**Background**

We supply makers of road bicycles. They need a front caliper brake that rubs the wheel rim and is worked by a cable from the rider's hand lever. Riders use it in rain, grit and road salt, and open it by hand to change a wheel. We expect to make 60,000 a year.

**Goals**

- Press each pad with at least the cable's force at any reach.
- Need no more than 7 mm of cable from 2 mm clearance a side to contact.
- Pull the cable back with at least 8 N from that clearance inward.
- Without tools, widen the pad gap by at least 3.5 mm for wheel changes, and take up at least 5 mm of cable as pads wear.
- Let a mechanic centre the brake and toe each pad in by 1 mm over its length.
- Weigh no more than 170 g with pads.

**Constraints**

- Fork crown 30 to 32 mm thick, with one M6 hole opened to 8 mm from behind; tightened with a 5 mm key at 8 N m.
- Apart from the mounting, stay 2 mm clear of the crown's front face.
- Pad centres 40 to 49 mm below the hole; rims 19 to 23 mm wide.
- Wire 1.6 mm in 5 mm housing, arriving from above at one side. The bicycle has no housing stop.
- A hard stop puts 600 N in the wire and 350 N of forward drag on each pad. Nothing may yield.
- Pads must stay in when the bicycle is braked rolling backward (ISO 4210).
- Life: 100,000 pulls.

We machine, press, grind and assemble. Regional suppliers forge, cast, sinter, extrude, weld, mould plastics and rubber, form wire and tube, heat treat, plate and stock standard hardware.

The designer's answer:

**What a hard stop does to one bolt**

The wire carries 600 N. The rim also drags both pads forward with 350 N each, and they hang up to 51 mm below the only mounting hole once I allow some reach in hand. That bends the mounting with 2 × 350 N × 51 mm = 36 N m. This moment, more than the cable force, sizes the pivot.

**Where the housing can push**

A centre-pull caliper needs a housing stop above it, and the bicycle has none. The housing must therefore push on the brake itself. I let it push on one arm while the wire pulls the other, so each arm gets the full 600 N.

The arms can share one pivot or have two. A two-pivot caliper with a leverage of 2 would need 2 pads × 2 mm × 2 = 8 mm of cable, over the 7 mm allowed. At a lower leverage it still carries an extra pivot and the plate that holds it, and mass is already tight. I choose one pivot on the mounting bolt.

**Leverage between two limits**

At 49 mm reach, pad force equal to cable force needs the wire at least 49 mm from the pivot. At 40 mm reach, 7 mm of cable allows at most 7 / 4 × 40 = 70 mm. I place the wire about 58 mm out, near the middle. The leverage is then 1.1 to 1.5 over the whole slot.

**A journal for the drag**

Arms turning directly on a 6 mm shank would stress it to 36 N m / 21 mm³, about 1,700 MPa, which no ordinary bolt steel takes. A 9.96 mm journal has 97 mm³ and sees about 370 MPa. It is part of the centre bolt, 23MnB4 hardened to class 10.9.

Each arm has a lined, flanged bush of 10 mm bore. The flanges face outward and take thrust; a nylon washer parts the arms. In front, a thin nut sets the play and a cap nut locks it.

The mounting pull must not pinch the arms. An 11 mm collar on the bolt therefore bears inside a steel spring seat, and the seat bears on the crown through a serrated washer. The seat has 13 mm spanner flats: turning it turns bolt and spring, and centres the pads. The washer's 32 teeth stand 0.25 mm proud of both faces and hold the angle once the recessed nut is tight.

**Arms that bend and twist**

The drag acts across the arms while the wire and rim bend them in their plane. I estimate a peak of 355 MPa, around the release cam's eye. That is past the yield of 6061-T6 (about 275 MPa), so both arms are forged 7075-T6. The front arm's neck flares into that eye to back its ring. Each leg is 6 mm thick, with a slot that lets an M5 bolt sit from 39 to 51 mm below the pivot.

**Wheel out, wear in**

Opening the pads 3.5 mm at short reach takes about 5 mm of wire. The adjuster could give that, but only by five turns and by losing its setting. A separate cam is quicker. The wire's anchor post stands 3.5 mm off the cam's centre, and a 170 degree swing lets out about 6.7 mm of wire. Shut, the post lies past dead centre, so tension holds the lever on its stop. The lever is A380 aluminium, 7 g lighter than in zinc. I estimate that a hard stop presses its cam on the eye with up to 60 MPa; A380 yields near 160 MPa, and the cam's core leaves walls of 2 mm beside it. Outside the post's hole only 0.9 mm is left, still to be worked out.

The adjuster is a hollow M6 barrel with two flats, sliding in a matching eye on the rear arm. A nut with a rubber grip ring lifts it by up to 6 mm, and 6 mm of barrel still stays in the eye. The barrel is 6061-T6, 4 g lighter than in steel. Its flats leave 59% of the thread, about 34 mm² in the nut, which 600 N shears at 18 MPa; the metal bears about 160 MPa.

**Opening the arms again**

One spring of 1.8 mm wire lies in a slot of the seat, winds one coil a side and pushes a lug on each arm. A second turn would raise legs and lugs by 2.3 mm and leave under 2 mm to the crown, unless the whole caliper moved forward. I keep one turn for now, but its high stress stays open. A black acetal block sits between the near leg and its lug.

**Shoes that stay put**

Each rubber pad slides into a T-slot in a die-cast holder. The slot is closed at the front, where the drag pushes. An M3 screw crosses a notch in the pad and holds it when the bicycle rolls backward. The holder's domed boss swivels in a dished washer for toe-in, and a flared guide on the holder leads the wheel in.

**Making 60,000 a year**

- **Arms:** drop forged, heat treated, machined, polished and anodised. They need 3 degrees of draft, rounded edges and 1 mm of stock on machined faces. The adjuster's eye is broached.
- **Bolts, recessed nut, seat, post and toe washers:** cold headed, which suits round shapes with steps. Threads are rolled or tapped; the seat's slot and the post's flats are cut afterwards.
- **Serrated, shoe and clamp washers, shoe nuts:** pressed from C45 strip and hardened.
- **Release lever and holders:** die cast in A380 aluminium, with cored hollows for even walls, and painted, except on the lever's cam.
- **Adjuster nut and barrel:** turned from 6061-T6 bar and anodised; the barrel's flats are milled.
- **Spring:** formed on a wire bender, plated and baked.
- **Block and thumb button:** injection moulded. **Pads:** compression moulded in EPDM.

I buy the bushes, nylon and plain washers, pivot nuts, grip ring, anchor bolt, wave washer, clip and pad screws.

**Order of assembly**

1. Press the seat on the bolt.
2. Fit bush, adjuster and far shoe to the rear arm; slide it on from the front, then the nylon washer.
3. Fit bush, cam, post, clip and wire clamp to the front arm; slide it on.
4. Add front washer and nuts, and set the play.
5. Seat the spring, spring its near leg inward and slide the block on.
6. Bolt on the near shoe, and close the caliper once until the pads meet. This presets the spring.
7. The serrated washer and recessed nut go on with the fork.

**Check against the brief**

- **Crown 30 to 32 mm, M6, 8 mm bore, 5 mm key:** met. The bolt enters the 7.9 mm nut by 6.9 to 8.9 mm.
- **2 mm clear of the crown:** met, about 3 mm.
- **Wire and housing:** met, with a 2.5 mm hole and a 5.2 mm seat.
- **Reach 40 to 49 mm:** met, 39 to 51 mm.
- **Rims 19 to 23 mm:** met. The pads open to at least 32 mm and close until they meet.
- **Pad force at least the cable's:** not shown yet. At 49 mm it is 600 × 58 / 49 = 710 N before friction and the return spring take their share; bush friction under drag must be measured.
- **Cable travel up to 7 mm:** met, about 6 mm at the shortest reach.
- **Release 3.5 mm:** met, just over 4 mm at the shortest reach.
- **Take-up 5 mm:** met, 6 mm.
- **Centring:** met, by the seat's flats.
- **Toe-in 1 mm:** to be tested; I estimate 1.4 mm.
- **Return pull 8 N:** to be tested. I estimate 11 N on a 19 mm rim but only about 8 N on a 23 mm one, and less with the release open. Wide rims need more preload.
- **No yield in a hard stop:** to be tested. The bushes' edges are also estimated close to their limit, and may need more length. The M6 shank must be worked out first: 8 N m clamps it with about 8 N m / (0.2 × 6 mm) = 6.7 kN, and the drag prises with 700 N × 58 / 7.2 = 5.6 kN.
- **Backward braking and 100,000 pulls:** to be tested.
- **Mass 170 g:** missed, at about 192 g, even with the lever and barrel in aluminium. The thick journal, flanged bushes and steel toe washers are part of the excess. Losing the other 22 g calls for dearer metal. Titanium bolts save about 16 g; the rest must come from other steel parts. Does the buyer want to pay for that, or will 192 g do? The model that follows has no such metal, and its release waits for that answer.

The spring is the main doubt. It yields once, by intent, when preset, and it is sized only for the block's thin side. Turning the block over raises preload and stress, so it needs a key that fits one way. Before release I must work out the stress from pad to pad; if it is too high, the spring needs its second turn and the caliper moves 1.3 mm forward. The pivot is greased but unsealed: rain, grit and salt are untested, and may call for seals. With no wire fitted, the adjuster pulls out. If the brake is pulled with the release open and the pads well worn, the adjuster's eye can push the lever a little toward shut; the lever needs more room there.

design.py (build123d, millimetres) builds the pieces and their assembly, and ends with product, the parts list, where each made piece names the folder of its shop programs. Its other words: bodies: what moves as one, the first standing still; joins: how the copies of a body hold; joints: a tree, each at 0 in the pose drawn; after: joints that move first; holds_by: the pair that keeps a setting, or hand, or load; flexible: thin and springy; stops: copies that meet at the end of a range; springs: their two ends; order: each copy with the way it comes from, and how far; show: about six seconds of the product at work; stands: false if it is held, hung or bolted down; mounted: what a wall, door or bench holds; comes_out: pulls right out; part_of: the larger machine; yearly: how many are made in a year; spec: the ratings, loads, sizes and flows of such a product. Part 1 of 2:

FILE: design.py
import math

from build123d import *


# The pivot is the z axis, +x runs toward the wheel's hub, and heights count from the shoe bolts.
OPEN = 9  # degrees that each arm stands open from where its leg is parallel to the rim
TO_RIM, CLOSE = 11, 21.3  # its swing from there to a 19 mm rim, and with no wheel until the pads meet
CABLE_PULL, RIM_DRAG = 600, 350  # newtons in a hard stop: in the wire, and along each pad
M6_PITCH, M5_PITCH = 1, 0.8
M6_BLANK, M5_BLANK = 6 - 0.65 * M6_PITCH, 5 - 0.65 * M5_PITCH  # what a rolled thread leaves at its run-out
SOCKET_AF, SOCKET_MOUTH, SOCKET_LEAD = 5.1, 6.4, 0.5  # for a 5 mm hexagon key; 5.08 when plated, as in ISO 4762
UP = (Align.CENTER, Align.CENTER, Align.MIN)
DOWN = (Align.CENTER, Align.CENTER, Align.MAX)

# Pivot stack, from the front. A washer is bore, outside, thickness.
BOSS_D, BOSS_T, C_BOSS_Z = 19, 8.2, 1.8
PIVOT_D, BUSH_D, BUSH_L, BUSH_FLANGE_D, BUSH_WALL = 10, 12, 9, 18, 1  # the flanges face outward and take the thrust
FRONT_WASHER, MIDDLE_WASHER, END_PLAY = (6.4, 18, 1.6), (10.5, 18, 1), 0.05
THIN_NUT_T, NUT_AF = 3, 10
Y_BOSS_Z = C_BOSS_Z + BOSS_T + MIDDLE_WASHER[2] + END_PLAY
SEAT_Z = Y_BOSS_Z + BOSS_T + BUSH_WALL
FRONT_WASHER_Z = C_BOSS_Z - BUSH_WALL - END_PLAY - FRONT_WASHER[2]
THIN_NUT_Z = FRONT_WASHER_Z - THIN_NUT_T

# Centre bolt and mounting: M6 x 1, for a fork crown with the standard 8 mm recess
MOUNT_D, SHANK_D, THREAD_Z, BOLT_TOP = 6, 5.9, 37.5, 59.5
JOURNAL_D, JOURNAL_Z = PIVOT_D - 0.04, C_BOSS_Z - 0.5
BOLT_TIP, FRONT_THREAD_Z = THIN_NUT_Z - MOUNT_D, JOURNAL_Z - 1.5
COLLAR_D, COLLAR_H, COLLAR_RAMP, KNURL_GRIP, SEAT_BORE = 11, 6, 1.4, 0.08, 6.1
SHOULDER_R, RAMP_R, LEAD_IN = 0.6, 2, 0.3
SEAT_D, SEAT_H, SEAT_TOP_D, SEAT_CONE_H = 18.6, 9.2, 14.6, 5
SEAT_AF, SEAT_FLAT_H = 13, 7.5
STAR_D, STAR_ROOT_D, STAR_TEETH, STAR_T, STAR_BORE = 14.4, 13.4, 32, 2.3, 6.2
STAR_BITE, STAR_FLAT_D = 0.25, 13  # the teeth stand proud of both faces, and dig into seat and fork
NUT_Z, NUT_L, NUT_D, NUT_HEAD_D, NUT_HEAD_H = 53.5, 13.5, 7.9, 10, 2.4
NUT_CORE_D, NUT_SOCKET_DEPTH = 5, 3.5
NUT_THREAD_L = NUT_L - NUT_SOCKET_DEPTH  # tapped right through to the socket

# Return spring, of music wire. The near leg carries the block; the far leg bears on its lug directly.
WIRE_D, COIL_R, COIL_PITCH, BEND_R, LEG_ANGLE = 1.8, 4.6, 2.3, 6, 43.5
SPRING_X, SPRING_HALF, SPRING_Z = -7.3, 8, SEAT_Z + 1.7  # the straight middle, in the seat's slot
SLOT_W = WIRE_D + 0.2
PRELOAD, PRESET = 4, 1  # degrees that each coil is wound when hooked, and that it loses first, when it is preset from pad to pad
TO_COIL, TO_LUG, TO_TIP = 13, 34, 42  # along a leg, from the end of the middle
LEG_Z = SPRING_Z + COIL_PITCH
BLOCK_L, BLOCK_W, BLOCK_T, RIM_T, RIM_H = 7, 8, 3.4, 0.8, 0.4
BLOCK_BORE, BLOCK_THIN = WIRE_D + 0.2, 2.1  # the bore, and its distance from the thin side
BLOCK_HOLLOW = (-3.4, 3, 1.6)  # place, width, height
TONGUE_L, TONGUE_W, TONGUE_T, TONGUE_PINCH = 5, 1.6, 0.8, 0.3  # rubs the wire, so that an unhooked block stays on
LUG_W, LUG_REACH, LUG_GAP = 5, 2, BLOCK_T + 0.2
RECESS_Z, RECESS_BACK, RECESS_R = 21.5, 3.3, 1.7
RECESS = [(-16, -9), (-16, RECESS_BACK), (-LUG_W / 2, RECESS_BACK), (-LUG_W / 2, -LUG_REACH), (LUG_W / 2, -LUG_REACH),
          (LUG_W / 2, RECESS_BACK + 0.6), (10.5, 1.2), (8, -9)]  # round the lug: along the wire, and outward from it

# Forged arms
DRAFT, EDGE_R, STOCK = 3, 1.6, 1
LEG_IN, LEG_OUT, LEG_END = 27.5, 33.5, 60.2
INNER_FLAT, RUNOUT_R = (33.5, 16), 6  # x where a leg's inner face starts, and its top
OUTER_FLAT, OUTER_FLAT_D, OUTER_FLAT_R = (39, 1), 19.05, 2.286  # x, z of the round end of its outer face
REACH, REACH_MIN, REACH_MAX, SHOE_SLOT_W = 44.5, 39.5, 50.5, 6  # short reach
NOSE_AT, NOSE_ANGLE, NOSE_R, BOSS_ROOM_R = 13.5, 219, 1.8, 10.2  # the Y arm's nose meets the C arm's shoulder when they are open
# A row is a section: x, y of its inner edge, x, y of its outer edge, bottom, top, and how far its front narrows.
LEG_ROWS = [(x, LEG_IN - STOCK, x, LEG_OUT + STOCK, low, high, 0) for x, low, high in
            [(44, -6.6, 9.7), (49, -6.5, 8.7), (53.5, -6.3, 7.8), (57, -5.8, 7), (59.5, -4.2, 5.3), (LEG_END, -2, 2.4)]]
Y_ROWS = [(7, -4, -7, -3.5, 12, 18, 0), (9, 1, -9, 2.5, 11.7, 18.5, 0), (10.2, 6, -8.5, 9, 11.6, 18.5, 0),
          (11.3, 11, -3.5, 16, 11.6, 18.5, 0), (13, 15.5, 3, 21, 11.6, 18.7, 0), (16, 20, 8, 27, 11.2, 19.6, 0),
          (20, 23, 13.6, 31.4, 11.4, 25, 0), (25, 25.2, 19.7, 34, 12, 28.7, 0), (29.5, 26.3, 26.5, 35.7, 10.3, 24, 0),
          (32.5, 26.6, 31, 35.7, 1, 20, 0.3), (35.5, 26.6, 35, 35.3, -6.2, 16.5, 0.3), (39.5, 26.5, 39.5, 34.6, -6.8, 13, 0), *LEG_ROWS]
Y_BRANCH_ROWS = [(24, 33, -2, 8, 12.2, 17.8, 0), (11, 32.5, -6, 16.5, 12.2, 17.8, 0), (2, 32.5, -11, 25, 12, 17.8, 0),
                 (-6.5, 35.5, -17, 32.5, 11.4, 17.3, 0), (-14, 41, -23.5, 39.5, 10, 16, 0), (-21, 47.5, -30, 46.5, 8.8, 15.2, 0),
                 (-27, 54, -35, 53.5, 8.7, 15, 0)]
C_ROWS = [(20, 56, 3.8, 58.5, -0.9, 9.3, 0.3), (16.2, 45.5, 5.5, 47.5, 1, 9.2, 0.7),  # the neck flares into the cam eye, and backs its ring against the wire's pull
          (14.5, 37, 5, 39.5, 3.3, 9.2, 0.9),
          (12.7, 29, 2, 31.5, 3.5, 9.2, 1), (11, 21, -1.5, 23.5, 3.5, 9.3, 1), (9.5, 14, -5, 15.5, 3.3, 9.5, 1),
          (8.7, 7, -8.3, 7.5, 2.8, 10.5, 1), (8.7, 0.5, -10, -0.5, 2.5, 13, 1), (9.3, -5.5, -8, -8.5, 2.6, 15.8, 1),
          (10.5, -11, -3, -15.5, 3.4, 17.3, 1.3), (13, -16, 3, -21, 5, 18, 1.7), (16.2, -19.8, 9, -25.7, 6.6, 19.7, 2),
          (20, -23, 14.5, -30, 8, 25, 2.2), (25, -25.2, 20, -33.5, 7.8, 28.7, 2.5), (29.5, -26.4, 26.5, -35.7, 3, 22.5, 2.4),
          (34, -26.5, 33, -35.5, -6.5, 14, 0.8), (39, -26.5, 39, -34.6, -6.8, 10.7, 0),
          *[(xi, -yi, xo, -yo, *rest) for xi, yi, xo, yo, *rest in LEG_ROWS]]
# The dies' parting: a direction in plan, and (distance, height) along it
Y_PARTING = (0, [(-80, 12), (-24, 12), (-10, 15), (27, 15), (33, 9.5), (39, 3.5), (44, 1), (50, 0), (90, 0)])
C_PARTING = (-30, [(-80, 6), (9.5, 6), (25, 14), (34, 16), (40, 12), (46, 5), (51, 1.5), (57, 0), (100, 0)])

# Adjuster, for 5 mm brake housing and 1.6 mm wire. Flats keep the barrel from turning in the eye, so the ringed nut lifts it.
CABLE_Z, EYE_AT, EYE_AIM = 12, (-35.5, 55), 5  # the eye points at the anchor when the pads touch the rim
EYE_L, EYE_D = 9.5, 10.5
CONE_L, CONE_D, CONE_TIP_D = 11, 8.8, 7.2
BARREL_D, BARREL_AF, BARREL_L, BARREL_OUT = 6, 4.8, 18.5, 1.5
EYE_HOLE = (BARREL_D + 0.15, BARREL_AF + 0.15, 1.4)  # width, height, corner radius
HOUSING_D, HOUSING_DEPTH, WIRE_HOLE, WIRE_MOUTH = 5.2, 8, 2.5, 3.5
WHEEL_D, WHEEL_T, WHEEL_CHAMFER = 13.5, 5, 0.4
RING_BORE, RING_CORD = 10, 3
RING_SEAT_D, RING_SEAT_W = RING_BORE + 0.4, RING_CORD + 0.1

# Quick release
CAM_AT, CAM_EYE_D, CAM_EYE_Z, CAM_EYE_T = (12.8, 59.7), 19, -1, 7
CAM_D, CAM_THROW, CAM_PLAY = 14, 3.5, 0.15
OVER_CENTRE = 12  # degrees that the post lies past dead centre when the lever is shut
CAM_L = CAM_EYE_T - 0.3  # short of the eye, so that the wave washer presses the lever on the arm
LEVER_T, HUB_R, HORN = 2.5, 7.8, 4.5
LEVER_SWING, LEVER_STOP, SHOULDER_ANGLE = 170, 8.2, -100
PADDLE_AT, PADDLE_ANGLE, PADDLE_D, PADDLE_T = (32.2, -3.7), -22, 10.5, 3
PADDLE_NECK = [(-15, 2, 2), (-9, 4.6, 3.2), (-2, 8.6, 2.6)]  # distance from the paddle, height, thickness
BUTTON_D, BUTTON_T, BUTTON_SUNK, BUTTON_PLAY = 8.5, 1.6, 1.2, 0.2
GATE_WELL_D, GATE_WELL_FLOOR_D, GATE_WELL_DEPTH = 3, 2.5, 0.7  # in the floor of the button's seat, clear of the vestige of its gate

# Wire anchor. The clamp washer bridges from the wire to a heel, and its straight edge keys on the post's flange.
POST_D, POST_H, FLANGE_D, FLANGE_T = 11, 12.3, 12.5, 1.5
ANCHOR_D, ANCHOR_L, ANCHOR_Z = 5, 8, 7.3
WIRE_GROOVE_D, HEEL_Z, HEEL_H = 1.587, 10.6, 0.5  # the 1.6 wire lies half sunk, and is pressed down to the heel's height
CLAMP_WASHER, CLAMP_PLAY = (5.3, 10, 1.52), 0.15
STEM_D, STEM_PLAY, CLIP_D, CLIP_T = 5, 0.12, 4, 0.7
CAM_WASHER, WAVE_WASHER, WAVE_GAP = (5.3, 15, 1), (5.3, 10, 0.5), 0.7  # the wave washer stands 1 high when free and is pressed into the gap
POST_Z = CAM_EYE_Z + CAM_EYE_T + LEVER_T
CLIP_Z, CLIP_GROOVE_W = CAM_EYE_Z - CAM_WASHER[2] - WAVE_GAP - CLIP_T, CLIP_T + 0.05
STEM_L = POST_Z - CLIP_Z + 1.5

# Shoes. Their y runs from the braking face to the arm.
SHOE_T, SHOE_L, LIP_Y, BACK_W = 16.5, 53, 5, 9.8
HOLDER_ROWS = [(0, 14, 14), (10, 13.6, 13.4), (19, 12.2, 11.5), (SHOE_L / 2, 10.4, 9.1)]  # from the middle: z, width, back
LIP_T, TRACK_W, TRACK_T, NECK_W, TRACK_END = 1, 8, 2, 6.2, -21  # T-slot for the pad, closed at the front
FLOOR_Y = LIP_Y + LIP_T + TRACK_T
SHOE_BOSS_D, SHOE_HOLE = 11.5, 5.4
DOME_R, TOE_WASHER_T, TOE_WASHER_BORE = 25, 1.4, 5.8  # the domed boss swivels in a dished washer, to toe the pad in and lay it flat
HOLLOW_L, HOLLOW_W, HOLLOW_Y = 34, 3.6, 10.7  # cored behind the pad, for an even wall
SHOE_NUT_W, SHOE_NUT_L, SHOE_NUT_T, SHOE_NUT_R, SHOE_NUT_Y, POCKET_PLAY = 7.5, 12, 3.04, 2.5, 11.9, 0.8  # flat nut in a cast pocket
PAD_SCREW_D, PAD_SCREW_L, PAD_SCREW_AT = 3, 8, (-6, FLOOR_Y - 0.5, 12)  # sunk in the tyre's side, it crosses a notch in the pad
GUIDE_FACE, GUIDE_T = [(8, LIP_Y), (11.5, 3.8), (28, 17.9)], 2.2  # x, y
GUIDE_SIDE = [(4, 20), (7.5, 11.5), (12, 7.5), (24, -5), (24, -14.5), (12, -11), (7.5, -11), (4, -17)]  # x, z
PAD_PLAY, PAD_STEP = 0.05, 0.3
PAD_FACE, PAD_BASE = (10.8, 8.4, -25.5, 25.5, 2.5), (11.8, 9, -26.5, 28, 1.5)  # width at the middle and the ends, front, rear, arch of the rear
GROOVES, GROOVE_PITCH, GROOVE_W, GROOVE_DEPTH, GROOVE_ANGLE, GROOVE_Z = 4, 10.4, 1.8, 1.5, 37, 3
SHOE_BOLT_D, SHOE_BOLT_L, SHOE_SOCKET_DEPTH = 5, 15.5, 3.2
SHOE_HEAD_D, SHOE_HEAD_H, SHOE_HEAD_R, SHOE_WASHER = 11, 4.8, 1.8, (5.3, 11.5, 1.52)


def radial(radius, angle):
    return Vector(radius, 0, 0).rotate(Axis.Z, angle)


def parting_height(parting, x, y):
    angle, points = parting
    s = radial(1, angle).dot(Vector(x, y))
    return next(z0 + (z1 - z0) * (s - s0) / (s1 - s0) for (s0, z0), (s1, z1) in zip(points, points[1:]) if s <= s1)


def arm_section(row, parting):
    """A rounded section that is widest at the parting and leans in by the draft to both dies."""
    xi, yi, xo, yo, bottom, top, taper = row
    across = Vector(xo - xi, yo - yi)
    width, lean = across.length, math.tan(math.radians(DRAFT))
    inner, outer = parting_height(parting, xi, yi), parting_height(parting, xo, yo)
    with BuildSketch(Plane((xi, yi, 0), across, across.cross(Vector(0, 0, 1)))) as section:
        with BuildLine():
            for z, narrow in ((top, 0), (bottom, taper)):
                FilletPolyline((0, inner), (lean * abs(z - inner) + narrow / 2, z), (width - lean * abs(z - outer) - narrow, z), (width, outer), radius=EDGE_R + narrow / 2)
        make_face()
    return section.sketch.face()


def arm_loft(rows, parting):
    """The rows' corners are eased, so that the loft flows and doesn't ripple."""
    eased = [[a + t * (b - a) for a, b in zip(p, q)] for p, q in zip(rows, rows[1:]) for t in (0.25, 0.75)]
    return Solid.make_loft([arm_section(row, parting).outer_wire() for row in [rows[0], *eased[1:-1], rows[-1]]])


def forged_boss(diameter, bottom, middle, top):
    lean = math.tan(math.radians(DRAFT))
    with BuildPart() as boss:
        with BuildSketch(Plane.XZ) as half:
            Polygon((0, bottom), (diameter / 2 - lean * (middle - bottom), bottom), (diameter / 2, middle), (diameter / 2 - lean * (top - middle), top), (0, top), align=None)
            fillet([v for v in half.vertices() if v.X > 0 and abs(v.Y - middle) > 0.1], 1.3)
        revolve(axis=Axis.Z)
    return boss.part


def lug_plane(side):
    """On an arm, where the spring's leg passes the lug: x along the wire, y outward."""
    at = (Vector(SPRING_X, SPRING_HALF) + radial(TO_LUG, LEG_ANGLE)).rotate(Axis.Z, -OPEN)
    return Plane((at.X, side * at.Y, 0), radial(1, side * (LEG_ANGLE - OPEN)), (0, 0, side))


def eye_plane():
    """At the mouth of the Y arm's eye, with z along the wire toward the anchor."""
    return Plane((*EYE_AT, CABLE_Z), radial(1, 90 + EYE_AIM), radial(1, EYE_AIM))


def arm_cuts(side, boss_z, wall):
    """What is machined off both arms alike; wall is how far the lug's root stands from the wire's centre."""
    lug = lug_plane(side)
    with BuildPart() as cuts:
        with Locations((0, 0, boss_z)):
            Cylinder(BUSH_D / 2, BOSS_T, align=UP)
            Cylinder(BOSS_ROOM_R, 2 * STOCK, align=DOWN)
        with Locations((0, 0, boss_z + BOSS_T)):
            Cylinder(BOSS_ROOM_R, 12, align=UP)
        with Locations(Plane((0, 0, boss_z + BOSS_T * (side > 0)), z_dir=(0, 0, side))):  # leads the bush in, and clears the bend of its flange
            Cone(BUSH_D / 2, BUSH_D / 2 + BUSH_WALL, BUSH_WALL, align=DOWN)
        with BuildSketch(lug.offset(side * RECESS_Z)):
            with BuildLine():
                outline = FilletPolyline(*RECESS, radius=RECESS_R)
                Line(outline @ 1, outline @ 0)
            make_face()
        extrude(amount=10, dir=(0, 0, 1))
        with BuildSketch(lug.offset(side * LEG_Z)):  # the undercut, which leaves the lug's roof
            with Locations((0, wall)):
                Rectangle(LUG_W + 2 * RECESS_R, 6, align=(Align.CENTER, Align.MAX))
        extrude(amount=LUG_GAP / 2, both=True)
        with BuildSketch(Plane.XY.offset(INNER_FLAT[1])):
            SlotCenterPoint((LEG_END, side * (LEG_IN - RUNOUT_R)), (INNER_FLAT[0], side * (LEG_IN - RUNOUT_R)), 2 * RUNOUT_R)
        extrude(amount=-30)
        with BuildSketch(Plane.XZ.offset(-side * LEG_OUT)):
            SlotCenterPoint((LEG_END, OUTER_FLAT[1]), OUTER_FLAT, OUTER_FLAT_D)
        extrude(amount=6, dir=(0, side, 0))
        fillet(cuts.faces(Select.LAST).filter_by(Plane.XZ).sort_by(Axis.Y, reverse=side < 0)[0].edges(), OUTER_FLAT_R)
        with BuildSketch(Plane.XZ.offset(-side * LEG_IN)):
            SlotCenterPoint(((REACH_MIN + REACH_MAX) / 2, 0), (REACH_MAX, 0), SHOE_SLOT_W)
        extrude(amount=LEG_OUT - LEG_IN, dir=(0, side, 0))
    return cuts.part


def arm_nose(middle):
    with BuildPart() as nose:
        with BuildSketch(Plane.XY.offset(middle)):
            Polygon(radial(NOSE_AT, NOSE_ANGLE) + radial(NOSE_R, NOSE_ANGLE + 90), radial(NOSE_R, NOSE_ANGLE + 90), radial(8.5, NOSE_ANGLE - 65), align=None)
            fillet(vertices(), 1.5)
        extrude(amount=3.2, both=True, taper=DRAFT)
        fillet(nose.edges().group_by(Axis.Z)[0] + nose.edges().group_by(Axis.Z)[-1], 1)
    return nose.part


def y_forging():
    middle = parting_height(Y_PARTING, 0, 0)
    with BuildPart() as forging:
        add(arm_loft(Y_ROWS, Y_PARTING))
        add(arm_loft(Y_BRANCH_ROWS, Y_PARTING))
        add(forged_boss(BOSS_D, Y_BOSS_Z - STOCK, middle, Y_BOSS_Z + BOSS_T + STOCK))
        add(arm_nose(middle))
        eye = eye_plane()
        with BuildSketch(Plane(eye.origin, eye.z_dir, (0, 0, 1))) as half:
            with Locations((-STOCK - 0.3, 0)):
                Trapezoid(EYE_L + STOCK + 0.3, EYE_D / 2, 90 - DRAFT, align=Align.MIN)
            fillet(half.vertices().group_by(Axis.Y)[-1], 1.3)
        revolve(axis=Axis(eye.origin, eye.z_dir))
    return forging.part


def make_y_arm():
    with BuildPart() as arm:
        add(y_forging())
        add(arm_cuts(1, Y_BOSS_Z, WIRE_D / 2), mode=Mode.SUBTRACT)
        with Locations(eye_plane()):
            Cylinder(EYE_D / 2 + 0.25, 2 * STOCK, align=DOWN, mode=Mode.SUBTRACT)
        with BuildSketch(eye_plane()):
            RectangleRounded(*EYE_HOLE)
        extrude(amount=BARREL_L, mode=Mode.SUBTRACT)
    return arm.part


def c_forging():
    middle = parting_height(C_PARTING, 0, 0) - 0.3
    with BuildPart() as forging:
        add(arm_loft(C_ROWS, C_PARTING))
        add(forged_boss(BOSS_D, C_BOSS_Z - STOCK, middle, C_BOSS_Z + BOSS_T + STOCK))
        with Locations(CAM_AT):
            add(forged_boss(CAM_EYE_D, CAM_EYE_Z - STOCK, middle, middle + 2.3))
    return forging.part


def make_c_arm():
    with BuildPart() as arm:
        add(c_forging())
        add(arm_cuts(-1, C_BOSS_Z, BLOCK_THIN), mode=Mode.SUBTRACT)
        with Locations(Pos(Z=C_BOSS_Z + BOSS_T) * Rot(Z=NOSE_ANGLE + 2 * OPEN) * Pos(Y=NOSE_R)):  # shoulder for the nose
            Box(20, 20, 12, align=(Align.MIN, Align.MAX, Align.MIN), mode=Mode.SUBTRACT)
        with Locations(Pos(*CAM_AT, CAM_EYE_Z) * Rot(Z=SHOULDER_ANGLE)):
            Cylinder(CAM_D / 2, 12, align=UP, mode=Mode.SUBTRACT)
            Cylinder(CAM_EYE_D, 2, align=DOWN, mode=Mode.SUBTRACT)
            with Locations((LEVER_STOP, 0, CAM_EYE_T)):  # shoulder that stops the lever both ways
                Box(20, 24, 6, align=(Align.MAX, Align.CENTER, Align.MIN), mode=Mode.SUBTRACT)
    return arm.part


def turned(profile):
    """A solid of revolution about z from (radius, z) corners; a third number rounds its corner."""
    with BuildPart() as solid:
        with BuildSketch(Plane.XZ) as half:
            Polygon(*(corner[:2] for corner in profile), align=None)
            for r, z, rounding in (corner for corner in profile if len(corner) > 2):
                fillet(half.vertices().sort_by_distance((r, z))[0], rounding)
        revolve(axis=Axis.Z)
    return solid.part


def rolled_thread(d, pitch, tip, end):
    """Profile of a thread from its chamfered tip to its run-out."""
    way = math.copysign(1, end - tip)
    return [(0, tip), (d / 2 - 0.6 * pitch, tip), (d / 2, tip + way * 0.6 * pitch), (d / 2, end), ((d - 0.65 * pitch) / 2, end)]


def bolt_middle(journal_d):
    """Profile between the two threads: journal, a ramp inside the seat, knurled collar and plain shank."""
    collar_top = SEAT_Z + COLLAR_H
    return [(M6_BLANK / 2, JOURNAL_Z, SHOULDER_R), (journal_d / 2 - LEAD_IN, JOURNAL_Z), (journal_d / 2, JOURNAL_Z + LEAD_IN),
            (journal_d / 2, SEAT_Z + 0.4, RAMP_R), (COLLAR_D / 2, SEAT_Z + COLLAR_RAMP), (COLLAR_D / 2, collar_top - 2 * LEAD_IN), (COLLAR_D / 2 - LEAD_IN, collar_top),
            (SHANK_D / 2, collar_top, SHOULDER_R), (SHANK_D / 2, THREAD_Z - 1.6), (M6_BLANK / 2, THREAD_Z - 1.1)]

def make_centre_bolt():
    return turned([*rolled_thread(MOUNT_D, M6_PITCH, BOLT_TIP, FRONT_THREAD_Z), *bolt_middle(JOURNAL_D), *rolled_thread(MOUNT_D, M6_PITCH, BOLT_TOP, THREAD_Z)[::-1]])

def spring_middle(inward, reach):
    """Corners of the spring's middle and shoulders, or of a line that lies inward of them."""
    corner = Vector(SPRING_X + inward, SPRING_HALF - inward * math.tan(math.radians(90 - LEG_ANGLE) / 2))
    end = corner + radial(reach, LEG_ANGLE)
    return [Vector(end.X, -end.Y), Vector(corner.X, -corner.Y), corner, end]


def seat_outside():
    return [(SEAT_D / 2 - 0.3, 0), (SEAT_D / 2, 0.3), (SEAT_D / 2, SEAT_H - SEAT_CONE_H), (SEAT_TOP_D / 2, SEAT_H)]


def seat_inside():
    """The collar's seat, from its mouth to the bore; the chamfer there clears the radius of the shank."""
    r = (COLLAR_D - KNURL_GRIP) / 2
    return [(r + LEAD_IN, 0), (r, LEAD_IN), (r, COLLAR_H), (SHANK_D / 2 + SHOULDER_R, COLLAR_H), (SEAT_BORE / 2, COLLAR_H + SHOULDER_R)]


def make_spring_seat():
    with BuildPart() as seat:
        add(turned([*seat_inside()[::-1], *seat_outside(), (SEAT_BORE / 2, SEAT_H)]))
        with Locations((0, 0, SEAT_H)):  # flats for a 13 mm centring spanner, and room for the coils
            with GridLocations(0, SEAT_AF + 4, 1, 2):
                Box(SEAT_D, 4, SEAT_FLAT_H, align=DOWN, mode=Mode.SUBTRACT)
        with BuildSketch(Plane.XY.offset(SPRING_Z - SEAT_Z)):  # the slot's floor follows the wire
            with BuildLine():
                floor = FilletPolyline(*spring_middle(WIRE_D / 2, SEAT_D / 2), radius=BEND_R - WIRE_D / 2)
                Polyline(floor @ 0, (-SEAT_D, -SEAT_D), (-SEAT_D, SEAT_D), floor @ 1)
            make_face()
        extrude(amount=SLOT_W / 2, both=True, mode=Mode.SUBTRACT)
    return seat.part


def star_outline():
    """Corners of the serrated rim: a land at each tip and at each root."""
    pitch = 360 / STAR_TEETH
    return [radial(d / 2, (n + at) * pitch) for n in range(STAR_TEETH) for d, at in ((STAR_D, -0.13), (STAR_D, 0.13), (STAR_ROOT_D, 0.37), (STAR_ROOT_D, 0.63))]


def star_face(rim):
    """Profile of the lower face, from the flat out to the tips of the teeth."""
    return [(STAR_FLAT_D / 2, STAR_BITE), (STAR_D / 2 - 0.2, 0), (rim, 0)]


def make_serrated_washer():
    lower = [(STAR_BORE / 2, STAR_BITE), *star_face(STAR_D)]
    with BuildPart() as washer:
        add(turned([*lower, *((r, STAR_T - z) for r, z in lower[::-1])]))
        with BuildSketch():
            Polygon(*star_outline(), align=None)
        extrude(amount=STAR_T, mode=Mode.INTERSECT)
    return washer.part


def socket_mouth(top):
    """Profile of the countersink that leads a key into its socket, in to the axis."""
    return [(SOCKET_MOUTH / 2, top), (SOCKET_AF / 2 - 0.1, top - SOCKET_LEAD), (0, top - SOCKET_LEAD)]


def nut_outside():
    shoulder = NUT_L - NUT_HEAD_H
    return [(NUT_D / 2 - 0.3, 0), (NUT_D / 2, 0.3), (NUT_D / 2, shoulder), (NUT_HEAD_D / 2, shoulder), (NUT_HEAD_D / 2, NUT_L - 0.7), (NUT_HEAD_D / 2 - 0.7, NUT_L)]


def make_recessed_nut():
    with BuildPart() as nut:
        add(turned([(0, 0), *nut_outside(), *socket_mouth(NUT_L)]))
        with BuildSketch(Plane.XY.offset(NUT_L)):
            RegularPolygon(SOCKET_AF / 2, 6, major_radius=False)
        extrude(amount=-NUT_SOCKET_DEPTH, mode=Mode.SUBTRACT)
        Cylinder(MOUNT_D / 2, NUT_THREAD_L, align=UP, mode=Mode.SUBTRACT)
    return nut.part


def make_spring():
    """The middle lies along y; each side bends out, winds one coil and runs on as a leg."""
    way, rise = radial(1, LEG_ANGLE), Vector(0, 0, COIL_PITCH)
    corner, coil_start = spring_middle(0, TO_COIL)[2:]
    with BuildPart() as spring:
        with BuildLine() as path:
            FilletPolyline((SPRING_X, 0), corner, coil_start, radius=BEND_R)
            opposite = coil_start + radial(2 * COIL_R, LEG_ANGLE - 90) + rise / 2
            TangentArc(coil_start, opposite, tangent=way)
            TangentArc(opposite, coil_start + rise, tangent=-way)
            Line(coil_start + rise, corner + way * TO_TIP + rise)
        with BuildSketch(Plane.XZ):
            with Locations((SPRING_X, 0)):
                Circle(WIRE_D / 2)
        sweep(path=path.wire())
        mirror(about=Plane.XZ)
    return spring.part


def block_cores():
    """The bore, and a hollow that keeps the block's walls even."""
    with BuildPart() as cores:
        with BuildSketch(Plane.YZ.offset(BLOCK_L / 2)):
            Circle(BLOCK_BORE / 2)
        extrude(amount=-BLOCK_L)
        with BuildSketch(Plane.YZ.offset(BLOCK_L / 2)):
            with Locations((BLOCK_HOLLOW[0], 0)):
                SlotOverall(*BLOCK_HOLLOW[1:])
        extrude(amount=1 - BLOCK_L, taper=0.7)
        fillet(cores.edges(Select.LAST).group_by(Axis.X)[0], 0.4)
    return cores.part


def make_spring_block():
    """The bore lies along x, off centre; the thin side bears on the lug, the setting that this spring is sized for."""
    inside, root, near = BLOCK_L - 2 * RIM_T, -BLOCK_L / 2, BLOCK_BORE / 2 + 0.1
    tip, pinch = root - TONGUE_L, WIRE_D / 2 - TONGUE_PINCH
    with BuildPart() as block:
        with Locations((0, BLOCK_THIN, 0)):
            Box(inside, BLOCK_W, BLOCK_T, align=(Align.CENTER, Align.MAX, Align.CENTER))
        with BuildSketch(Plane.YZ.offset(inside / 2)):
            with Locations((BLOCK_THIN, 0)):
                RectangleRounded(BLOCK_W + RIM_H, BLOCK_T + 2 * RIM_H, RIM_H, align=(Align.MAX, Align.CENTER))
        extrude(amount=RIM_T)
        mirror(about=Plane.YZ)
        add(block_cores(), mode=Mode.SUBTRACT)
        with BuildSketch(Plane.XZ):  # the tongue, as moulded: the wire bends it aside
            Polygon((root, near), (tip + 0.8, near), (tip + 0.2, pinch), (tip - 0.2, pinch), (tip - 1, near), (tip - 1, near + TONGUE_T), (root, near + TONGUE_T), align=None)
        extrude(amount=TONGUE_W / 2, both=True)
    return block.part


def make_adjuster_barrel():
    with BuildPart() as barrel:
        add(turned([*rolled_thread(BARREL_D, M6_PITCH, -BARREL_L, -M6_PITCH), (M6_BLANK / 2, 0), (0, 0)]))
        with Locations((0, 0, -WHEEL_T)):
            with GridLocations(0, BARREL_AF + 2, 1, 2):
                Box(BARREL_D, 2, BARREL_L, align=DOWN, mode=Mode.SUBTRACT)
        Cone(CONE_D / 2, CONE_TIP_D / 2, CONE_L, align=UP)
        with Locations(Plane((0, 0, -BARREL_L), z_dir=(0, 0, -1))):
            CounterSinkHole(WIRE_HOLE / 2, WIRE_MOUTH / 2, counter_sink_angle=90)
        with Locations((0, 0, CONE_L)):  # seat for 5 mm brake housing
            Cylinder(HOUSING_D / 2, HOUSING_DEPTH, align=DOWN, mode=Mode.SUBTRACT)
    return barrel.part


def make_adjuster_nut():
    with BuildPart() as nut:
        Cylinder(WHEEL_D / 2, WHEEL_T)
        chamfer(nut.edges().filter_by(GeomType.CIRCLE), WHEEL_CHAMFER)
        with BuildSketch():
            Circle(WHEEL_D)
            Circle(RING_SEAT_D / 2, mode=Mode.SUBTRACT)
        extrude(amount=RING_SEAT_W / 2, both=True, mode=Mode.SUBTRACT)
        Hole(BARREL_D / 2)
    return nut.part


def make_grip_ring():
    with BuildPart() as ring:
        Torus((RING_BORE + RING_CORD) / 2, RING_CORD / 2)
    return ring.part


def paddle_plane():
    """At the middle of the paddle's inner face, with z out of it."""
    return Plane((*PADDLE_AT, LEVER_T / 2), radial(1, PADDLE_ANGLE), radial(1, PADDLE_ANGLE - 90))


def button_seat(height):
    """The room for the button, from the seat's floor out to a height, and the well under it."""
    with BuildPart() as seat:
        with Locations(paddle_plane().offset(-BUTTON_SUNK)):
            Cylinder(BUTTON_D / 2, height, align=UP)
            Cone(GATE_WELL_FLOOR_D / 2, GATE_WELL_D / 2, GATE_WELL_DEPTH, align=DOWN)
    return seat.part


def lever_casting():
    """The lever stands on z = 0 with its cam below; one horn meets the arm's shoulder when shut, the other when open."""
    shut = Vector(LEVER_STOP, HORN).rotate(Axis.Z, SHOULDER_ANGLE)
    opened = Vector(LEVER_STOP, -HORN).rotate(Axis.Z, SHOULDER_ANGLE - LEVER_SWING)
    paddle = paddle_plane()
    inner, outer = [paddle.from_local_coords((-7, -LEVER_T / 2, -depth)) for depth in (0.3, PADDLE_T - 0.3)]
    with BuildPart() as lever:
        with BuildSketch():
            with BuildLine():
                heel = ThreePointArc(radial(HUB_R, SHOULDER_ANGLE), (-HUB_R, 0), radial(HUB_R, SHOULDER_ANGLE - LEVER_SWING))
                Line(heel @ 0, shut)
                ThreePointArc(shut, (13.7, -2.5), inner)
                Line(inner, outer)
                ThreePointArc(outer, (14.7, 4.6), opened)
                Line(opened, heel @ 1)
            make_face()
        extrude(amount=LEVER_T)
        fillet(lever.edges().filter_by(Plane.XY), 0.6)
        with BuildSketch():
            Circle((CAM_D - CAM_PLAY) / 2)
        extrude(amount=-CAM_L, taper=0.6)
        for along, height, thickness in PADDLE_NECK:
            with BuildSketch(Plane(paddle.from_local_coords((along, 0, -PADDLE_T / 2)), paddle.y_dir, paddle.x_dir)):
                Ellipse(height / 2, thickness / 2)
        loft()
        with BuildSketch(Plane(paddle.origin, paddle.x_dir, (0, 0, 1))) as half:
            Polygon((0, 0), (PADDLE_D / 2, 0), (PADDLE_D / 2, PADDLE_T - 0.3), (0, PADDLE_T + 0.2), align=None)
            fillet(half.vertices().group_by(Axis.X)[-1].sort_by(Axis.Y)[-1], 1.8)
            fillet(half.vertices().group_by(Axis.Y)[0].sort_by(Axis.X)[-1], 0.5)
        revolve(axis=Axis(paddle.origin, paddle.z_dir))
        with Locations(radial(-3, -OVER_CENTRE) - Vector(0, 0, CAM_L)):  # cored, for an even wall
            Cone(1.8, 1.5, CAM_L, align=UP, mode=Mode.SUBTRACT)
        add(button_seat(2 * BUTTON_SUNK), mode=Mode.SUBTRACT)
    return lever.part


def make_release_lever():
    with BuildPart() as lever:
        add(lever_casting())
        with Locations(radial(CAM_THROW, -OVER_CENTRE)):
            Cylinder(STEM_D / 2, 3 * CAM_EYE_T, mode=Mode.SUBTRACT)
    return lever.part


def make_thumb_button():
    with BuildPart() as button:
        Cylinder((BUTTON_D - BUTTON_PLAY) / 2, BUTTON_T, align=UP)
        fillet(button.edges().sort_by(Axis.Z)[-1], 0.4)
    return button.part


def post_blank():
    with BuildPart() as blank:
        Cylinder(POST_D / 2, POST_H, align=UP)
        fillet(blank.edges().sort_by(Axis.Z)[-1], 3.5)
        Cylinder(FLANGE_D / 2, FLANGE_T, align=UP)
        Cylinder((STEM_D - STEM_PLAY) / 2, STEM_L, align=DOWN)
    return blank.part


def make_anchor_post():
    """The flange stands on z = 0. The bolt lies along y and pinches the wire on the post's axis, so that its pull doesn't turn the post."""
    with BuildPart() as post:
        add(post_blank())
        with BuildSketch(Plane.XY.offset(CLIP_Z - POST_Z)):
            Circle(STEM_D)
            Circle(CLIP_D / 2, mode=Mode.SUBTRACT)
        extrude(amount=CLIP_GROOVE_W, mode=Mode.SUBTRACT)
        with BuildSketch(Plane.YZ):
            Polygon((0, FLANGE_T), (FLANGE_D, FLANGE_T), (FLANGE_D, POST_H), (HEEL_H, POST_H), (HEEL_H, HEEL_Z), (0, HEEL_Z), align=None)
            with Locations((0, CABLE_Z - POST_Z)):
                Circle(WIRE_GROOVE_D / 2)
        extrude(amount=FLANGE_D, both=True, mode=Mode.SUBTRACT)
        with Locations((0, 0, ANCHOR_Z)):
            Cylinder(ANCHOR_D / 2, FLANGE_D, rotation=(90, 0, 0), mode=Mode.SUBTRACT)
    return post.part


def clamp_outline():
    """Corners, with their radii: round at the heel, straight along the flange."""
    r, edge = CLAMP_WASHER[1] / 2, ANCHOR_Z - FLANGE_T - CLAMP_PLAY
    return [(-r, -r, r - 0.5), (r, -r, r - 0.5), (r, edge, 0.8), (-r, edge, 0.8)]


def make_clamp_washer():
    with BuildPart() as washer:
        with BuildSketch() as outline:
            Polygon(*(corner[:2] for corner in clamp_outline()), align=None)
            for x, y, rounding in clamp_outline():
                fillet(outline.vertices().sort_by_distance((x, y))[0], rounding)
        extrude(amount=CLAMP_WASHER[2])
        Hole(CLAMP_WASHER[0] / 2)
    return washer.part


def holder_section(z, width, back):
    with BuildSketch(Plane.XY.offset(z)) as section:
        Polygon((-width / 2, LIP_Y), (width / 2, LIP_Y), (BACK_W / 2, back), (-BACK_W / 2, back), align=None)
        fillet(section.vertices().group_by(Axis.Y)[-1], 0.2 * back)
    return section.sketch.face()


def guide_face(before, after=()):
    """The guide's inner face, seen along the shoe: in toward the rim, then flared out."""
    return FilletPolyline(*before, *GUIDE_FACE, *after, radius=3)


def wheel_guide():
    with BuildPart() as guide:
        with BuildSketch():
            with BuildLine():
                face = guide_face([(2, LIP_Y)])
                back = FilletPolyline((3.5, LIP_Y + 6.5), (7.3, LIP_Y + GUIDE_T + 1.2), (11.5, GUIDE_FACE[1][1] + 1.45 * GUIDE_T), face @ 1 + Vector(0, GUIDE_T), radius=3)
                Line(face @ 0, back @ 0)
                Line(face @ 1, back @ 1)
            make_face()
        extrude(amount=SHOE_L / 2, both=True)
        with BuildSketch(Plane.XZ):
            with BuildLine():
                side = FilletPolyline(*GUIDE_SIDE, radius=2.5)
                Line(side @ 1, side @ 0)
            make_face()
        extrude(amount=20, both=True, mode=Mode.INTERSECT)
        rim = guide.faces().filter_by(lambda f: abs(f.normal_at().Y) < 0.01 and f.center().X > GUIDE_SIDE[0][0] + 0.1).edges()
        fillet([e for e in guide.faces().filter_by(lambda f: f.normal_at().Y > 0.2).edges() if e in rim], 1)
    return guide.part


def track(width, y0, y1):
    """A slot along the holder from y0 to y1, round at the closed end."""
    with BuildPart() as slot:
        with BuildSketch(Plane.XZ.offset(-y0)):
            SlotCenterPoint((0, SHOE_L / 2), (0, TRACK_END), width)
        extrude(amount=y0 - y1)
    return slot.part


def toe_ball():
    """The sphere that the holder's boss and its dished washer share, about z; the arm's face is z = 0."""
    with BuildPart() as ball:
        with Locations((0, 0, -TOE_WASHER_T - DOME_R)):
            Sphere(DOME_R)
    return ball.part


def holder_body():
    rows = [(-z, *rest) for z, *rest in HOLDER_ROWS[:0:-1]] + HOLDER_ROWS
    with BuildPart() as body:
        with BuildSketch(Plane.XZ.offset(TOE_WASHER_T - SHOE_T)):
            Circle(SHOE_BOSS_D / 2)
        extrude(amount=SHOE_T - FLOOR_Y, taper=-DRAFT)
        add(Pos(Y=SHOE_T) * Rot(X=-90) * toe_ball(), mode=Mode.INTERSECT)
        loft([holder_section(*row) for row in rows])
        add(wheel_guide())
    return body.part


def holder_cores():
    """The pad's channel, the hollow, the nut's pocket and the bolt's hole, as cast."""
    with BuildPart() as cores:
        add(track(NECK_W, LIP_Y, FLOOR_Y - 0.3))
        fillet(cores.edges().group_by(Axis.Y)[-1], 0.8)
        with BuildSketch(Plane.XZ.offset(-HOLLOW_Y)):
            SlotOverall(HOLLOW_L, HOLLOW_W, rotation=90)
        extrude(amount=HOLLOW_Y - LIP_Y, taper=-2)
        fillet(cores.edges().group_by(Axis.Y)[-1], 0.8)
        with BuildSketch(Plane.XZ.offset(-SHOE_NUT_Y)):
            RectangleRounded(SHOE_NUT_W + POCKET_PLAY, SHOE_NUT_L + POCKET_PLAY, SHOE_NUT_R)
        extrude(amount=SHOE_NUT_Y - LIP_Y, taper=-2)
        fillet(cores.edges().group_by(Axis.Y)[-1], 0.5)
        with BuildSketch(Plane.XZ.offset(-SHOE_T)):
            Circle(SHOE_HOLE / 2)
        extrude(amount=SHOE_T - SHOE_NUT_Y, taper=-DRAFT)
    return cores.part


def make_far_holder():
    with BuildPart() as holder:
        add(holder_body())
        add(holder_cores(), mode=Mode.SUBTRACT)
        add(track(TRACK_W, LIP_Y + LIP_T, FLOOR_Y), mode=Mode.SUBTRACT)
        with BuildSketch(Plane(PAD_SCREW_AT, z_dir=(1, 0, 0))):
            Circle(PAD_SCREW_D / 2)
        extrude(amount=PAD_SCREW_L + 1, both=True, mode=Mode.SUBTRACT)
    return holder.part


def make_near_holder():
    with BuildPart() as holder:
        add(make_far_holder())
        mirror(about=Plane.YZ, mode=Mode.REPLACE)
    return holder.part


def pad_section(y, width, end_width, front, rear, arch):
    with BuildSketch(Plane.XZ.offset(-y)) as section:
        with BuildLine():
            side = ThreePointArc((end_width / 2, front + 1), (width / 2, 0), (end_width / 2, rear - arch))
            other = mirror(side, about=Plane.YZ).edge()
            ThreePointArc(side @ 1, (0, rear), other @ 1)
            ThreePointArc(side @ 0, (0, front), other @ 0)
        make_face()
        fillet(section.vertices(), 1)
    return section.sketch.face()


def make_pad():
    """Its tongue slides into the holder until the cap at its rear end covers the track."""
    width, end_width, front, rear, arch = PAD_BASE
    drop = width * math.tan(math.radians(GROOVE_ANGLE))
    with BuildPart() as pad:
        add(track(NECK_W - 2 * PAD_PLAY, LIP_Y, FLOOR_Y))
        add(track(TRACK_W - 2 * PAD_PLAY, LIP_Y + LIP_T + PAD_PLAY, FLOOR_Y))
        with Locations((0, LIP_Y, SHOE_L / 2)):
            Box(width, FLOOR_Y - LIP_Y, 5, align=(Align.CENTER, Align.MIN, Align.MIN))
        extrude(pad_section(LIP_Y, width, end_width + PAD_STEP, front, rear + PAD_STEP, arch), amount=FLOOR_Y - LIP_Y, dir=(0, 1, 0), mode=Mode.INTERSECT)
        loft([pad_section(0, *PAD_FACE), pad_section(LIP_Y, *PAD_BASE)])
        with BuildSketch(Plane.XZ):
            with Locations((0, GROOVE_Z)):
                with GridLocations(0, GROOVE_PITCH, 1, GROOVES):
                    Polygon((0, 0), (-width, -drop), (-width, -drop - GROOVE_W), (0, -GROOVE_W), (width, -drop - GROOVE_W), (width, -drop), align=None)
        extrude(amount=-GROOVE_DEPTH, mode=Mode.SUBTRACT)
        with Locations((0, FLOOR_Y, PAD_SCREW_AT[2])):  # notch for the pad screw
            Box(width, TRACK_T + 0.1, PAD_SCREW_D + 0.3, align=(Align.CENTER, Align.MAX, Align.CENTER), mode=Mode.SUBTRACT)
    return pad.part


def shoe_head():
    return [(SHOE_HEAD_D / 2, 0), (SHOE_HEAD_D / 2 - 0.6, SHOE_HEAD_H, SHOE_HEAD_R), *socket_mouth(SHOE_HEAD_H)]


def make_shoe_bolt():
    with BuildPart() as bolt:
        add(turned([*rolled_thread(SHOE_BOLT_D, M5_PITCH, -SHOE_BOLT_L, -M5_PITCH), (M5_BLANK / 2, 0, 0.3), *shoe_head()]))
        with BuildSketch(Plane.XY.offset(SHOE_HEAD_H)):
            RegularPolygon(SOCKET_AF / 2, 6, major_radius=False)
        extrude(amount=-SHOE_SOCKET_DEPTH, mode=Mode.SUBTRACT)
    return bolt.part


def make_toe_washer():
    with BuildPart() as washer:
        Cylinder(SHOE_BOSS_D / 2, 2 * TOE_WASHER_T, align=DOWN)
        add(toe_ball(), mode=Mode.SUBTRACT)
        Hole(TOE_WASHER_BORE / 2)
    return washer.part


def make_shoe_nut():
    with BuildPart() as nut:
        with BuildSketch():
            RectangleRounded(SHOE_NUT_W, SHOE_NUT_L, SHOE_NUT_R)
        extrude(amount=SHOE_NUT_T)
        Hole(SHOE_BOLT_D / 2)
    return nut.part


def make_pad_screw():
    with BuildPart() as screw:  # bought with a locking patch
        Cylinder(PAD_SCREW_D / 2, PAD_SCREW_L, align=DOWN)
        with BuildSketch():
            RegularPolygon(0.75, 6, major_radius=False)
        extrude(amount=-2, mode=Mode.SUBTRACT)
    return screw.part

def make_bush():
    with BuildPart() as bush:  # its flange stands on z = 0
        Cylinder(BUSH_D / 2, BUSH_L - BUSH_WALL, align=DOWN)
        chamfer(bush.edges().sort_by(Axis.Z)[0], 0.3)
        Cylinder(BUSH_FLANGE_D / 2, BUSH_WALL, align=UP)
        Hole(PIVOT_D / 2)
        fillet(bush.edges().group_by(Axis.Z)[-1].sort_by(SortBy.RADIUS)[0], 0.9 * BUSH_WALL)
    return bush.part


def make_washer(bore, outside, thickness):
    with BuildPart() as washer:
        Cylinder(outside / 2, thickness, align=UP)
        Hole(bore / 2)
    return washer.part


def make_shoe_washer():
    return make_washer(*SHOE_WASHER)

def hexagon_nut(across_flats, height, thread):
    with BuildPart() as nut:
        with BuildSketch():
            RegularPolygon(across_flats / 2, 6, major_radius=False)
        extrude(amount=height)
        Hole(thread / 2)
    return nut.part


def make_thin_nut():
    return hexagon_nut(NUT_AF, THIN_NUT_T, MOUNT_D)  # sets the pivot's play


def make_cap_nut():
    with BuildPart() as nut:  # locks the thin nut
        Cylinder(4.75, 12, align=UP)
        fillet(nut.edges().sort_by(Axis.Z)[-1], 4.7)
        add(hexagon_nut(NUT_AF, 4.8, MOUNT_D))
        Cylinder(MOUNT_D / 2, 7.2, align=UP, mode=Mode.SUBTRACT)
    return nut.part


def make_anchor_bolt():
    with BuildPart() as bolt:
        Cylinder(4.25, 5, align=UP)
        fillet(bolt.edges().sort_by(Axis.Z)[-1], 0.5)
        Cylinder(ANCHOR_D / 2, ANCHOR_L, align=DOWN)
        with BuildSketch(Plane.XY.offset(5)):
            RegularPolygon(2, 6, major_radius=False)
        extrude(amount=-2.75, mode=Mode.SUBTRACT)
    return bolt.part


def make_clip():
    with BuildPart() as clip:  # keeps the post and the cam in the arm
        add(make_washer(CLIP_D, 9, CLIP_T))
        Box(9, 0.84 * CLIP_D, 2 * CLIP_T, align=(Align.MIN, Align.CENTER, Align.CENTER), mode=Mode.SUBTRACT)
    return clip.part


FRAME = Pos(Z=SHOE_L / 2)
Y_ARM, C_ARM = FRAME * Rot(Z=OPEN), FRAME * Rot(Z=-OPEN)
FAR_SHOE = Y_ARM * Pos(REACH, LEG_IN - SHOE_T)
NEAR_SHOE = C_ARM * Pos(REACH, SHOE_T - LEG_IN) * Rot(Z=180)
ADJUSTER = Y_ARM * eye_plane().location * Rot(X=180)
OUTWARD = radial(-1, OPEN + EYE_AIM)  # along the adjuster, toward the housing
CAM = C_ARM * Pos(*CAM_AT, CAM_EYE_Z + CAM_EYE_T)
POST = C_ARM * Pos(*CAM_AT) * Pos(radial(CAM_THROW, -OVER_CENTRE))
ALONG_Y = Rot(X=-90)
SLOT_PLAY = (SHOE_SLOT_W - SHOE_BOLT_D) / 2
ADJUST = BARREL_L - BARREL_OUT - WHEEL_T - BARREL_D  # one diameter stays in the eye
SHOE_TRAVEL = [REACH_MIN - SLOT_PLAY - REACH, REACH_MAX + SLOT_PLAY - REACH]


def spring_tip(side):
    return Vector(SPRING_X, side * SPRING_HALF, SHOE_L / 2 + LEG_Z) + radial(TO_TIP, side * LEG_ANGLE)


def shoe_steps(holder, n, out, up):
    """A shoe is built aside, offered to its arm from the wheel's side and bolted on."""
    return [{"group": f"shoe {n}", "steps": [
                {"put": [holder]},
                {"put": [f"Shoe nut-{n}"], "from": -out, "travel": 12},
                {"put": [f"Pad-{n}"], "from": [0, 0, 1], "travel": 56},
                {"put": [f"Pad screw-{n}"], "from": up, "travel": 10}]},
            {"put": [f"Toe washer-{n}"], "from": -out, "travel": 4},
            {"put": [f"@shoe {n}"], "from": -out, "travel": 8},
            {"put": [f"Shoe washer-{n}"], "from": out, "travel": 8},
            {"put": [f"Shoe bolt-{n}"], "from": out, "travel": 20}]


if __name__ == "__main__":
    shoes = (FAR_SHOE, NEAR_SHOE)
    bush, pad, pad_screw, shoe_nut = make_bush(), make_pad(), make_pad_screw(), make_shoe_nut()
    shoe_bolt, shoe_washer, toe_washer = make_shoe_bolt(), make_shoe_washer(), make_toe_washer()
    leg_t = LEG_OUT - LEG_IN
    assembly = Compound(children=[
        FRAME * make_centre_bolt(),  # Centre bolt-1
        FRAME * Pos(Z=SEAT_Z) * make_spring_seat(),  # Spring seat-1
        FRAME * Pos(Z=SEAT_Z + SEAT_H) * make_serrated_washer(),  # Serrated washer-1
        FRAME * Pos(Z=NUT_Z) * make_recessed_nut(),  # Recessed nut-1
        FRAME * Pos(Z=C_BOSS_Z + BOSS_T) * make_washer(*MIDDLE_WASHER),  # Middle washer-1
        FRAME * Pos(Z=FRONT_WASHER_Z) * make_washer(*FRONT_WASHER),  # Front washer-1
        FRAME * Pos(Z=THIN_NUT_Z) * make_thin_nut(),  # Thin nut-1
        FRAME * Pos(Z=THIN_NUT_Z) * Rot(X=180) * make_cap_nut(),  # Cap nut-1
        FRAME * Pos(Z=SPRING_Z) * make_spring(),  # Spring-1
        Y_ARM * make_y_arm(),  # Y arm-1
        C_ARM * make_c_arm(),  # C arm-1
        *[FRAME * place * bush for place in (Pos(Z=Y_BOSS_Z + BOSS_T), Pos(Z=C_BOSS_Z) * Rot(X=180))],  # Bush
        C_ARM * lug_plane(-1).offset(-LEG_Z).location * make_spring_block(),  # Spring block-1
        ADJUSTER * Pos(Z=WHEEL_T + BARREL_OUT) * make_adjuster_barrel(),  # Adjuster barrel-1
        ADJUSTER * Pos(Z=WHEEL_T / 2) * make_adjuster_nut(),  # Adjuster nut-1
        ADJUSTER * Pos(Z=WHEEL_T / 2) * make_grip_ring(),  # Grip ring-1
        CAM * make_release_lever(),  # Release lever-1
        CAM * paddle_plane().offset(-BUTTON_SUNK).location * make_thumb_button(),  # Thumb button-1
        POST * Pos(Z=POST_Z) * make_anchor_post(),  # Anchor post-1
        POST * Pos(0, HEEL_H, POST_Z + ANCHOR_Z) * ALONG_Y * make_clamp_washer(),  # Clamp washer-1
        POST * Pos(0, HEEL_H + CLAMP_WASHER[2], POST_Z + ANCHOR_Z) * ALONG_Y * make_anchor_bolt(),  # Anchor bolt-1
        POST * Pos(Z=CAM_EYE_Z - CAM_WASHER[2]) * make_washer(*CAM_WASHER),  # Cam washer-1
        POST * Pos(Z=CLIP_Z + CLIP_T + 0.1) * make_washer(*WAVE_WASHER),  # Wave washer-1
        POST * Pos(Z=CLIP_Z) * make_clip(),  # Clip-1
        FAR_SHOE * make_far_holder(),  # Far holder-1
        NEAR_SHOE * make_near_holder(),  # Near holder-1
        *[shoe * pad for shoe in shoes],  # Pad
        *[shoe * Pos(Y=SHOE_NUT_Y - SHOE_NUT_T) * ALONG_Y * shoe_nut for shoe in shoes],  # Shoe nut
        *[shoe * Rot(Y=-90 * hand) * Pos(hand * PAD_SCREW_AT[2], PAD_SCREW_AT[1], -PAD_SCREW_AT[0]) * pad_screw for shoe, hand in zip(shoes, (1, -1))],  # Pad screw
        *[shoe * Pos(Y=SHOE_T) * ALONG_Y * toe_washer for shoe in shoes],  # Toe washer
        *[shoe * Pos(Y=SHOE_T + leg_t) * ALONG_Y * shoe_washer for shoe in shoes],  # Shoe washer
        *[shoe * Pos(Y=SHOE_T + leg_t + SHOE_WASHER[2]) * ALONG_Y * shoe_bolt for shoe in shoes],  # Shoe bolt
    ])

product = {
    "name": "Side-pull caliper rim brake",
    "yearly": 60000,
    "pieces": {
        "Y arm": {"folder": "y_arm", "material": "aluminium 7075-T6", "finish": "polished aluminium"},
        "C arm": {"folder": "c_arm", "material": "aluminium 7075-T6", "finish": "polished aluminium"},
        "Centre bolt": {"folder": "centre_bolt", "material": "bolt steel 23MnB4", "finish": "zinc steel",
                        "threads": [{"male": True, "d": MOUNT_D, "pitch": 1, "from": [0, 0, a], "to": [0, 0, b]} for a, b in ((THREAD_Z, BOLT_TOP), (BOLT_TIP, FRONT_THREAD_Z))]},
        "Spring seat": {"folder": "spring_seat", "material": "bolt steel 23MnB4", "finish": "chrome"},
        "Serrated washer": {"folder": "serrated_washer", "material": "steel C45", "finish": "zinc steel"},
        "Recessed nut": {"folder": "recessed_nut", "material": "bolt steel 23MnB4", "finish": "chrome",
                         "threads": [{"male": False, "d": MOUNT_D, "pitch": 1, "from": [0, 0, 0], "to": [0, 0, NUT_THREAD_L]}]},
        "Spring": {"folder": "spring", "material": "spring steel", "finish": "nickel", "flexible": True},
        "Spring block": {"folder": "spring_block", "material": "acetal (POM)", "finish": "black plastic"},
        "Adjuster barrel": {"folder": "adjuster_barrel", "material": "aluminium 6061-T6", "finish": "polished aluminium",
                            "threads": [{"male": True, "d": BARREL_D, "pitch": 1, "from": [0, 0, -BARREL_L], "to": [0, 0, 0]}]},
        "Adjuster nut": {"folder": "adjuster_nut", "material": "aluminium 6061-T6", "finish": "polished aluminium",
                         "threads": [{"male": False, "d": BARREL_D, "pitch": 1, "from": [0, 0, -WHEEL_T / 2], "to": [0, 0, WHEEL_T / 2]}]},
        "Release lever": {"folder": "release_lever", "material": "aluminium A380", "finish": "#85838c paint"},
        "Thumb button": {"folder": "thumb_button", "material": "ASA", "finish": "black plastic"},
        "Anchor post": {"folder": "anchor_post", "material": "bolt steel 23MnB4", "finish": "chrome"},
        "Far holder": {"folder": "far_holder", "material": "aluminium A380", "finish": "#85838c paint"},
        "Near holder": {"folder": "near_holder", "material": "aluminium A380", "finish": "#85838c paint"},
        "Pad": {"folder": "pad", "material": "rubber EPDM", "finish": "black rubber"},
        "Shoe bolt": {"folder": "shoe_bolt", "material": "bolt steel 23MnB4", "finish": "chrome"},
        "Shoe washer": {"folder": "shoe_washer", "material": "steel C45", "finish": "chrome"},
        "Toe washer": {"folder": "toe_washer", "material": "bolt steel 23MnB4", "finish": "zinc steel"},
        "Shoe nut": {"folder": "shoe_nut", "material": "steel C45", "finish": "zinc steel"},
        "Clamp washer": {"folder": "clamp_washer", "material": "steel C45", "finish": "chrome"},
        "Bush": {"bought": "flanged composite bush 10 x 12 x 9, flange 18", "material": "mild steel strip with sintered bronze and PTFE lining", "finish": "tin-plated steel", "grams": 3.39},
        "Middle washer": {"bought": "nylon thrust washer 10.5 x 18 x 1", "material": "pa66", "finish": "white nylon", "grams": 0.19},
        "Front washer": {"bought": "large or penny washer ISO7093 M6, 18 x 1.6, zinc steel", "material": "steel", "finish": "zinc steel", "grams": 2.8},
        "Cam washer": {"bought": "large or penny washer ISO7093 M5, 15 x 1, zinc steel", "material": "steel", "finish": "zinc steel", "grams": 1.2},
        "Thin nut": {"bought": "ISO4035 M6"},
        "Cap nut": {"bought": "DIN1587 M6", "finish": "chrome"},
        "Grip ring": {"bought": "ORING 10x3", "finish": "black rubber"},  # stretched into its groove; drawn at its free size
        "Anchor bolt": {"bought": "ISO4762 M5x8", "finish": "zinc steel"},
        "Wave washer": {"bought": "DIN137 M5", "material": "stainless spring steel 301", "finish": "stainless"},  # its waves bear on the clip and the cam washer; drawn flat
        "Clip": {"bought": "DIN6799 4", "material": "stainless spring steel 301", "finish": "stainless"},
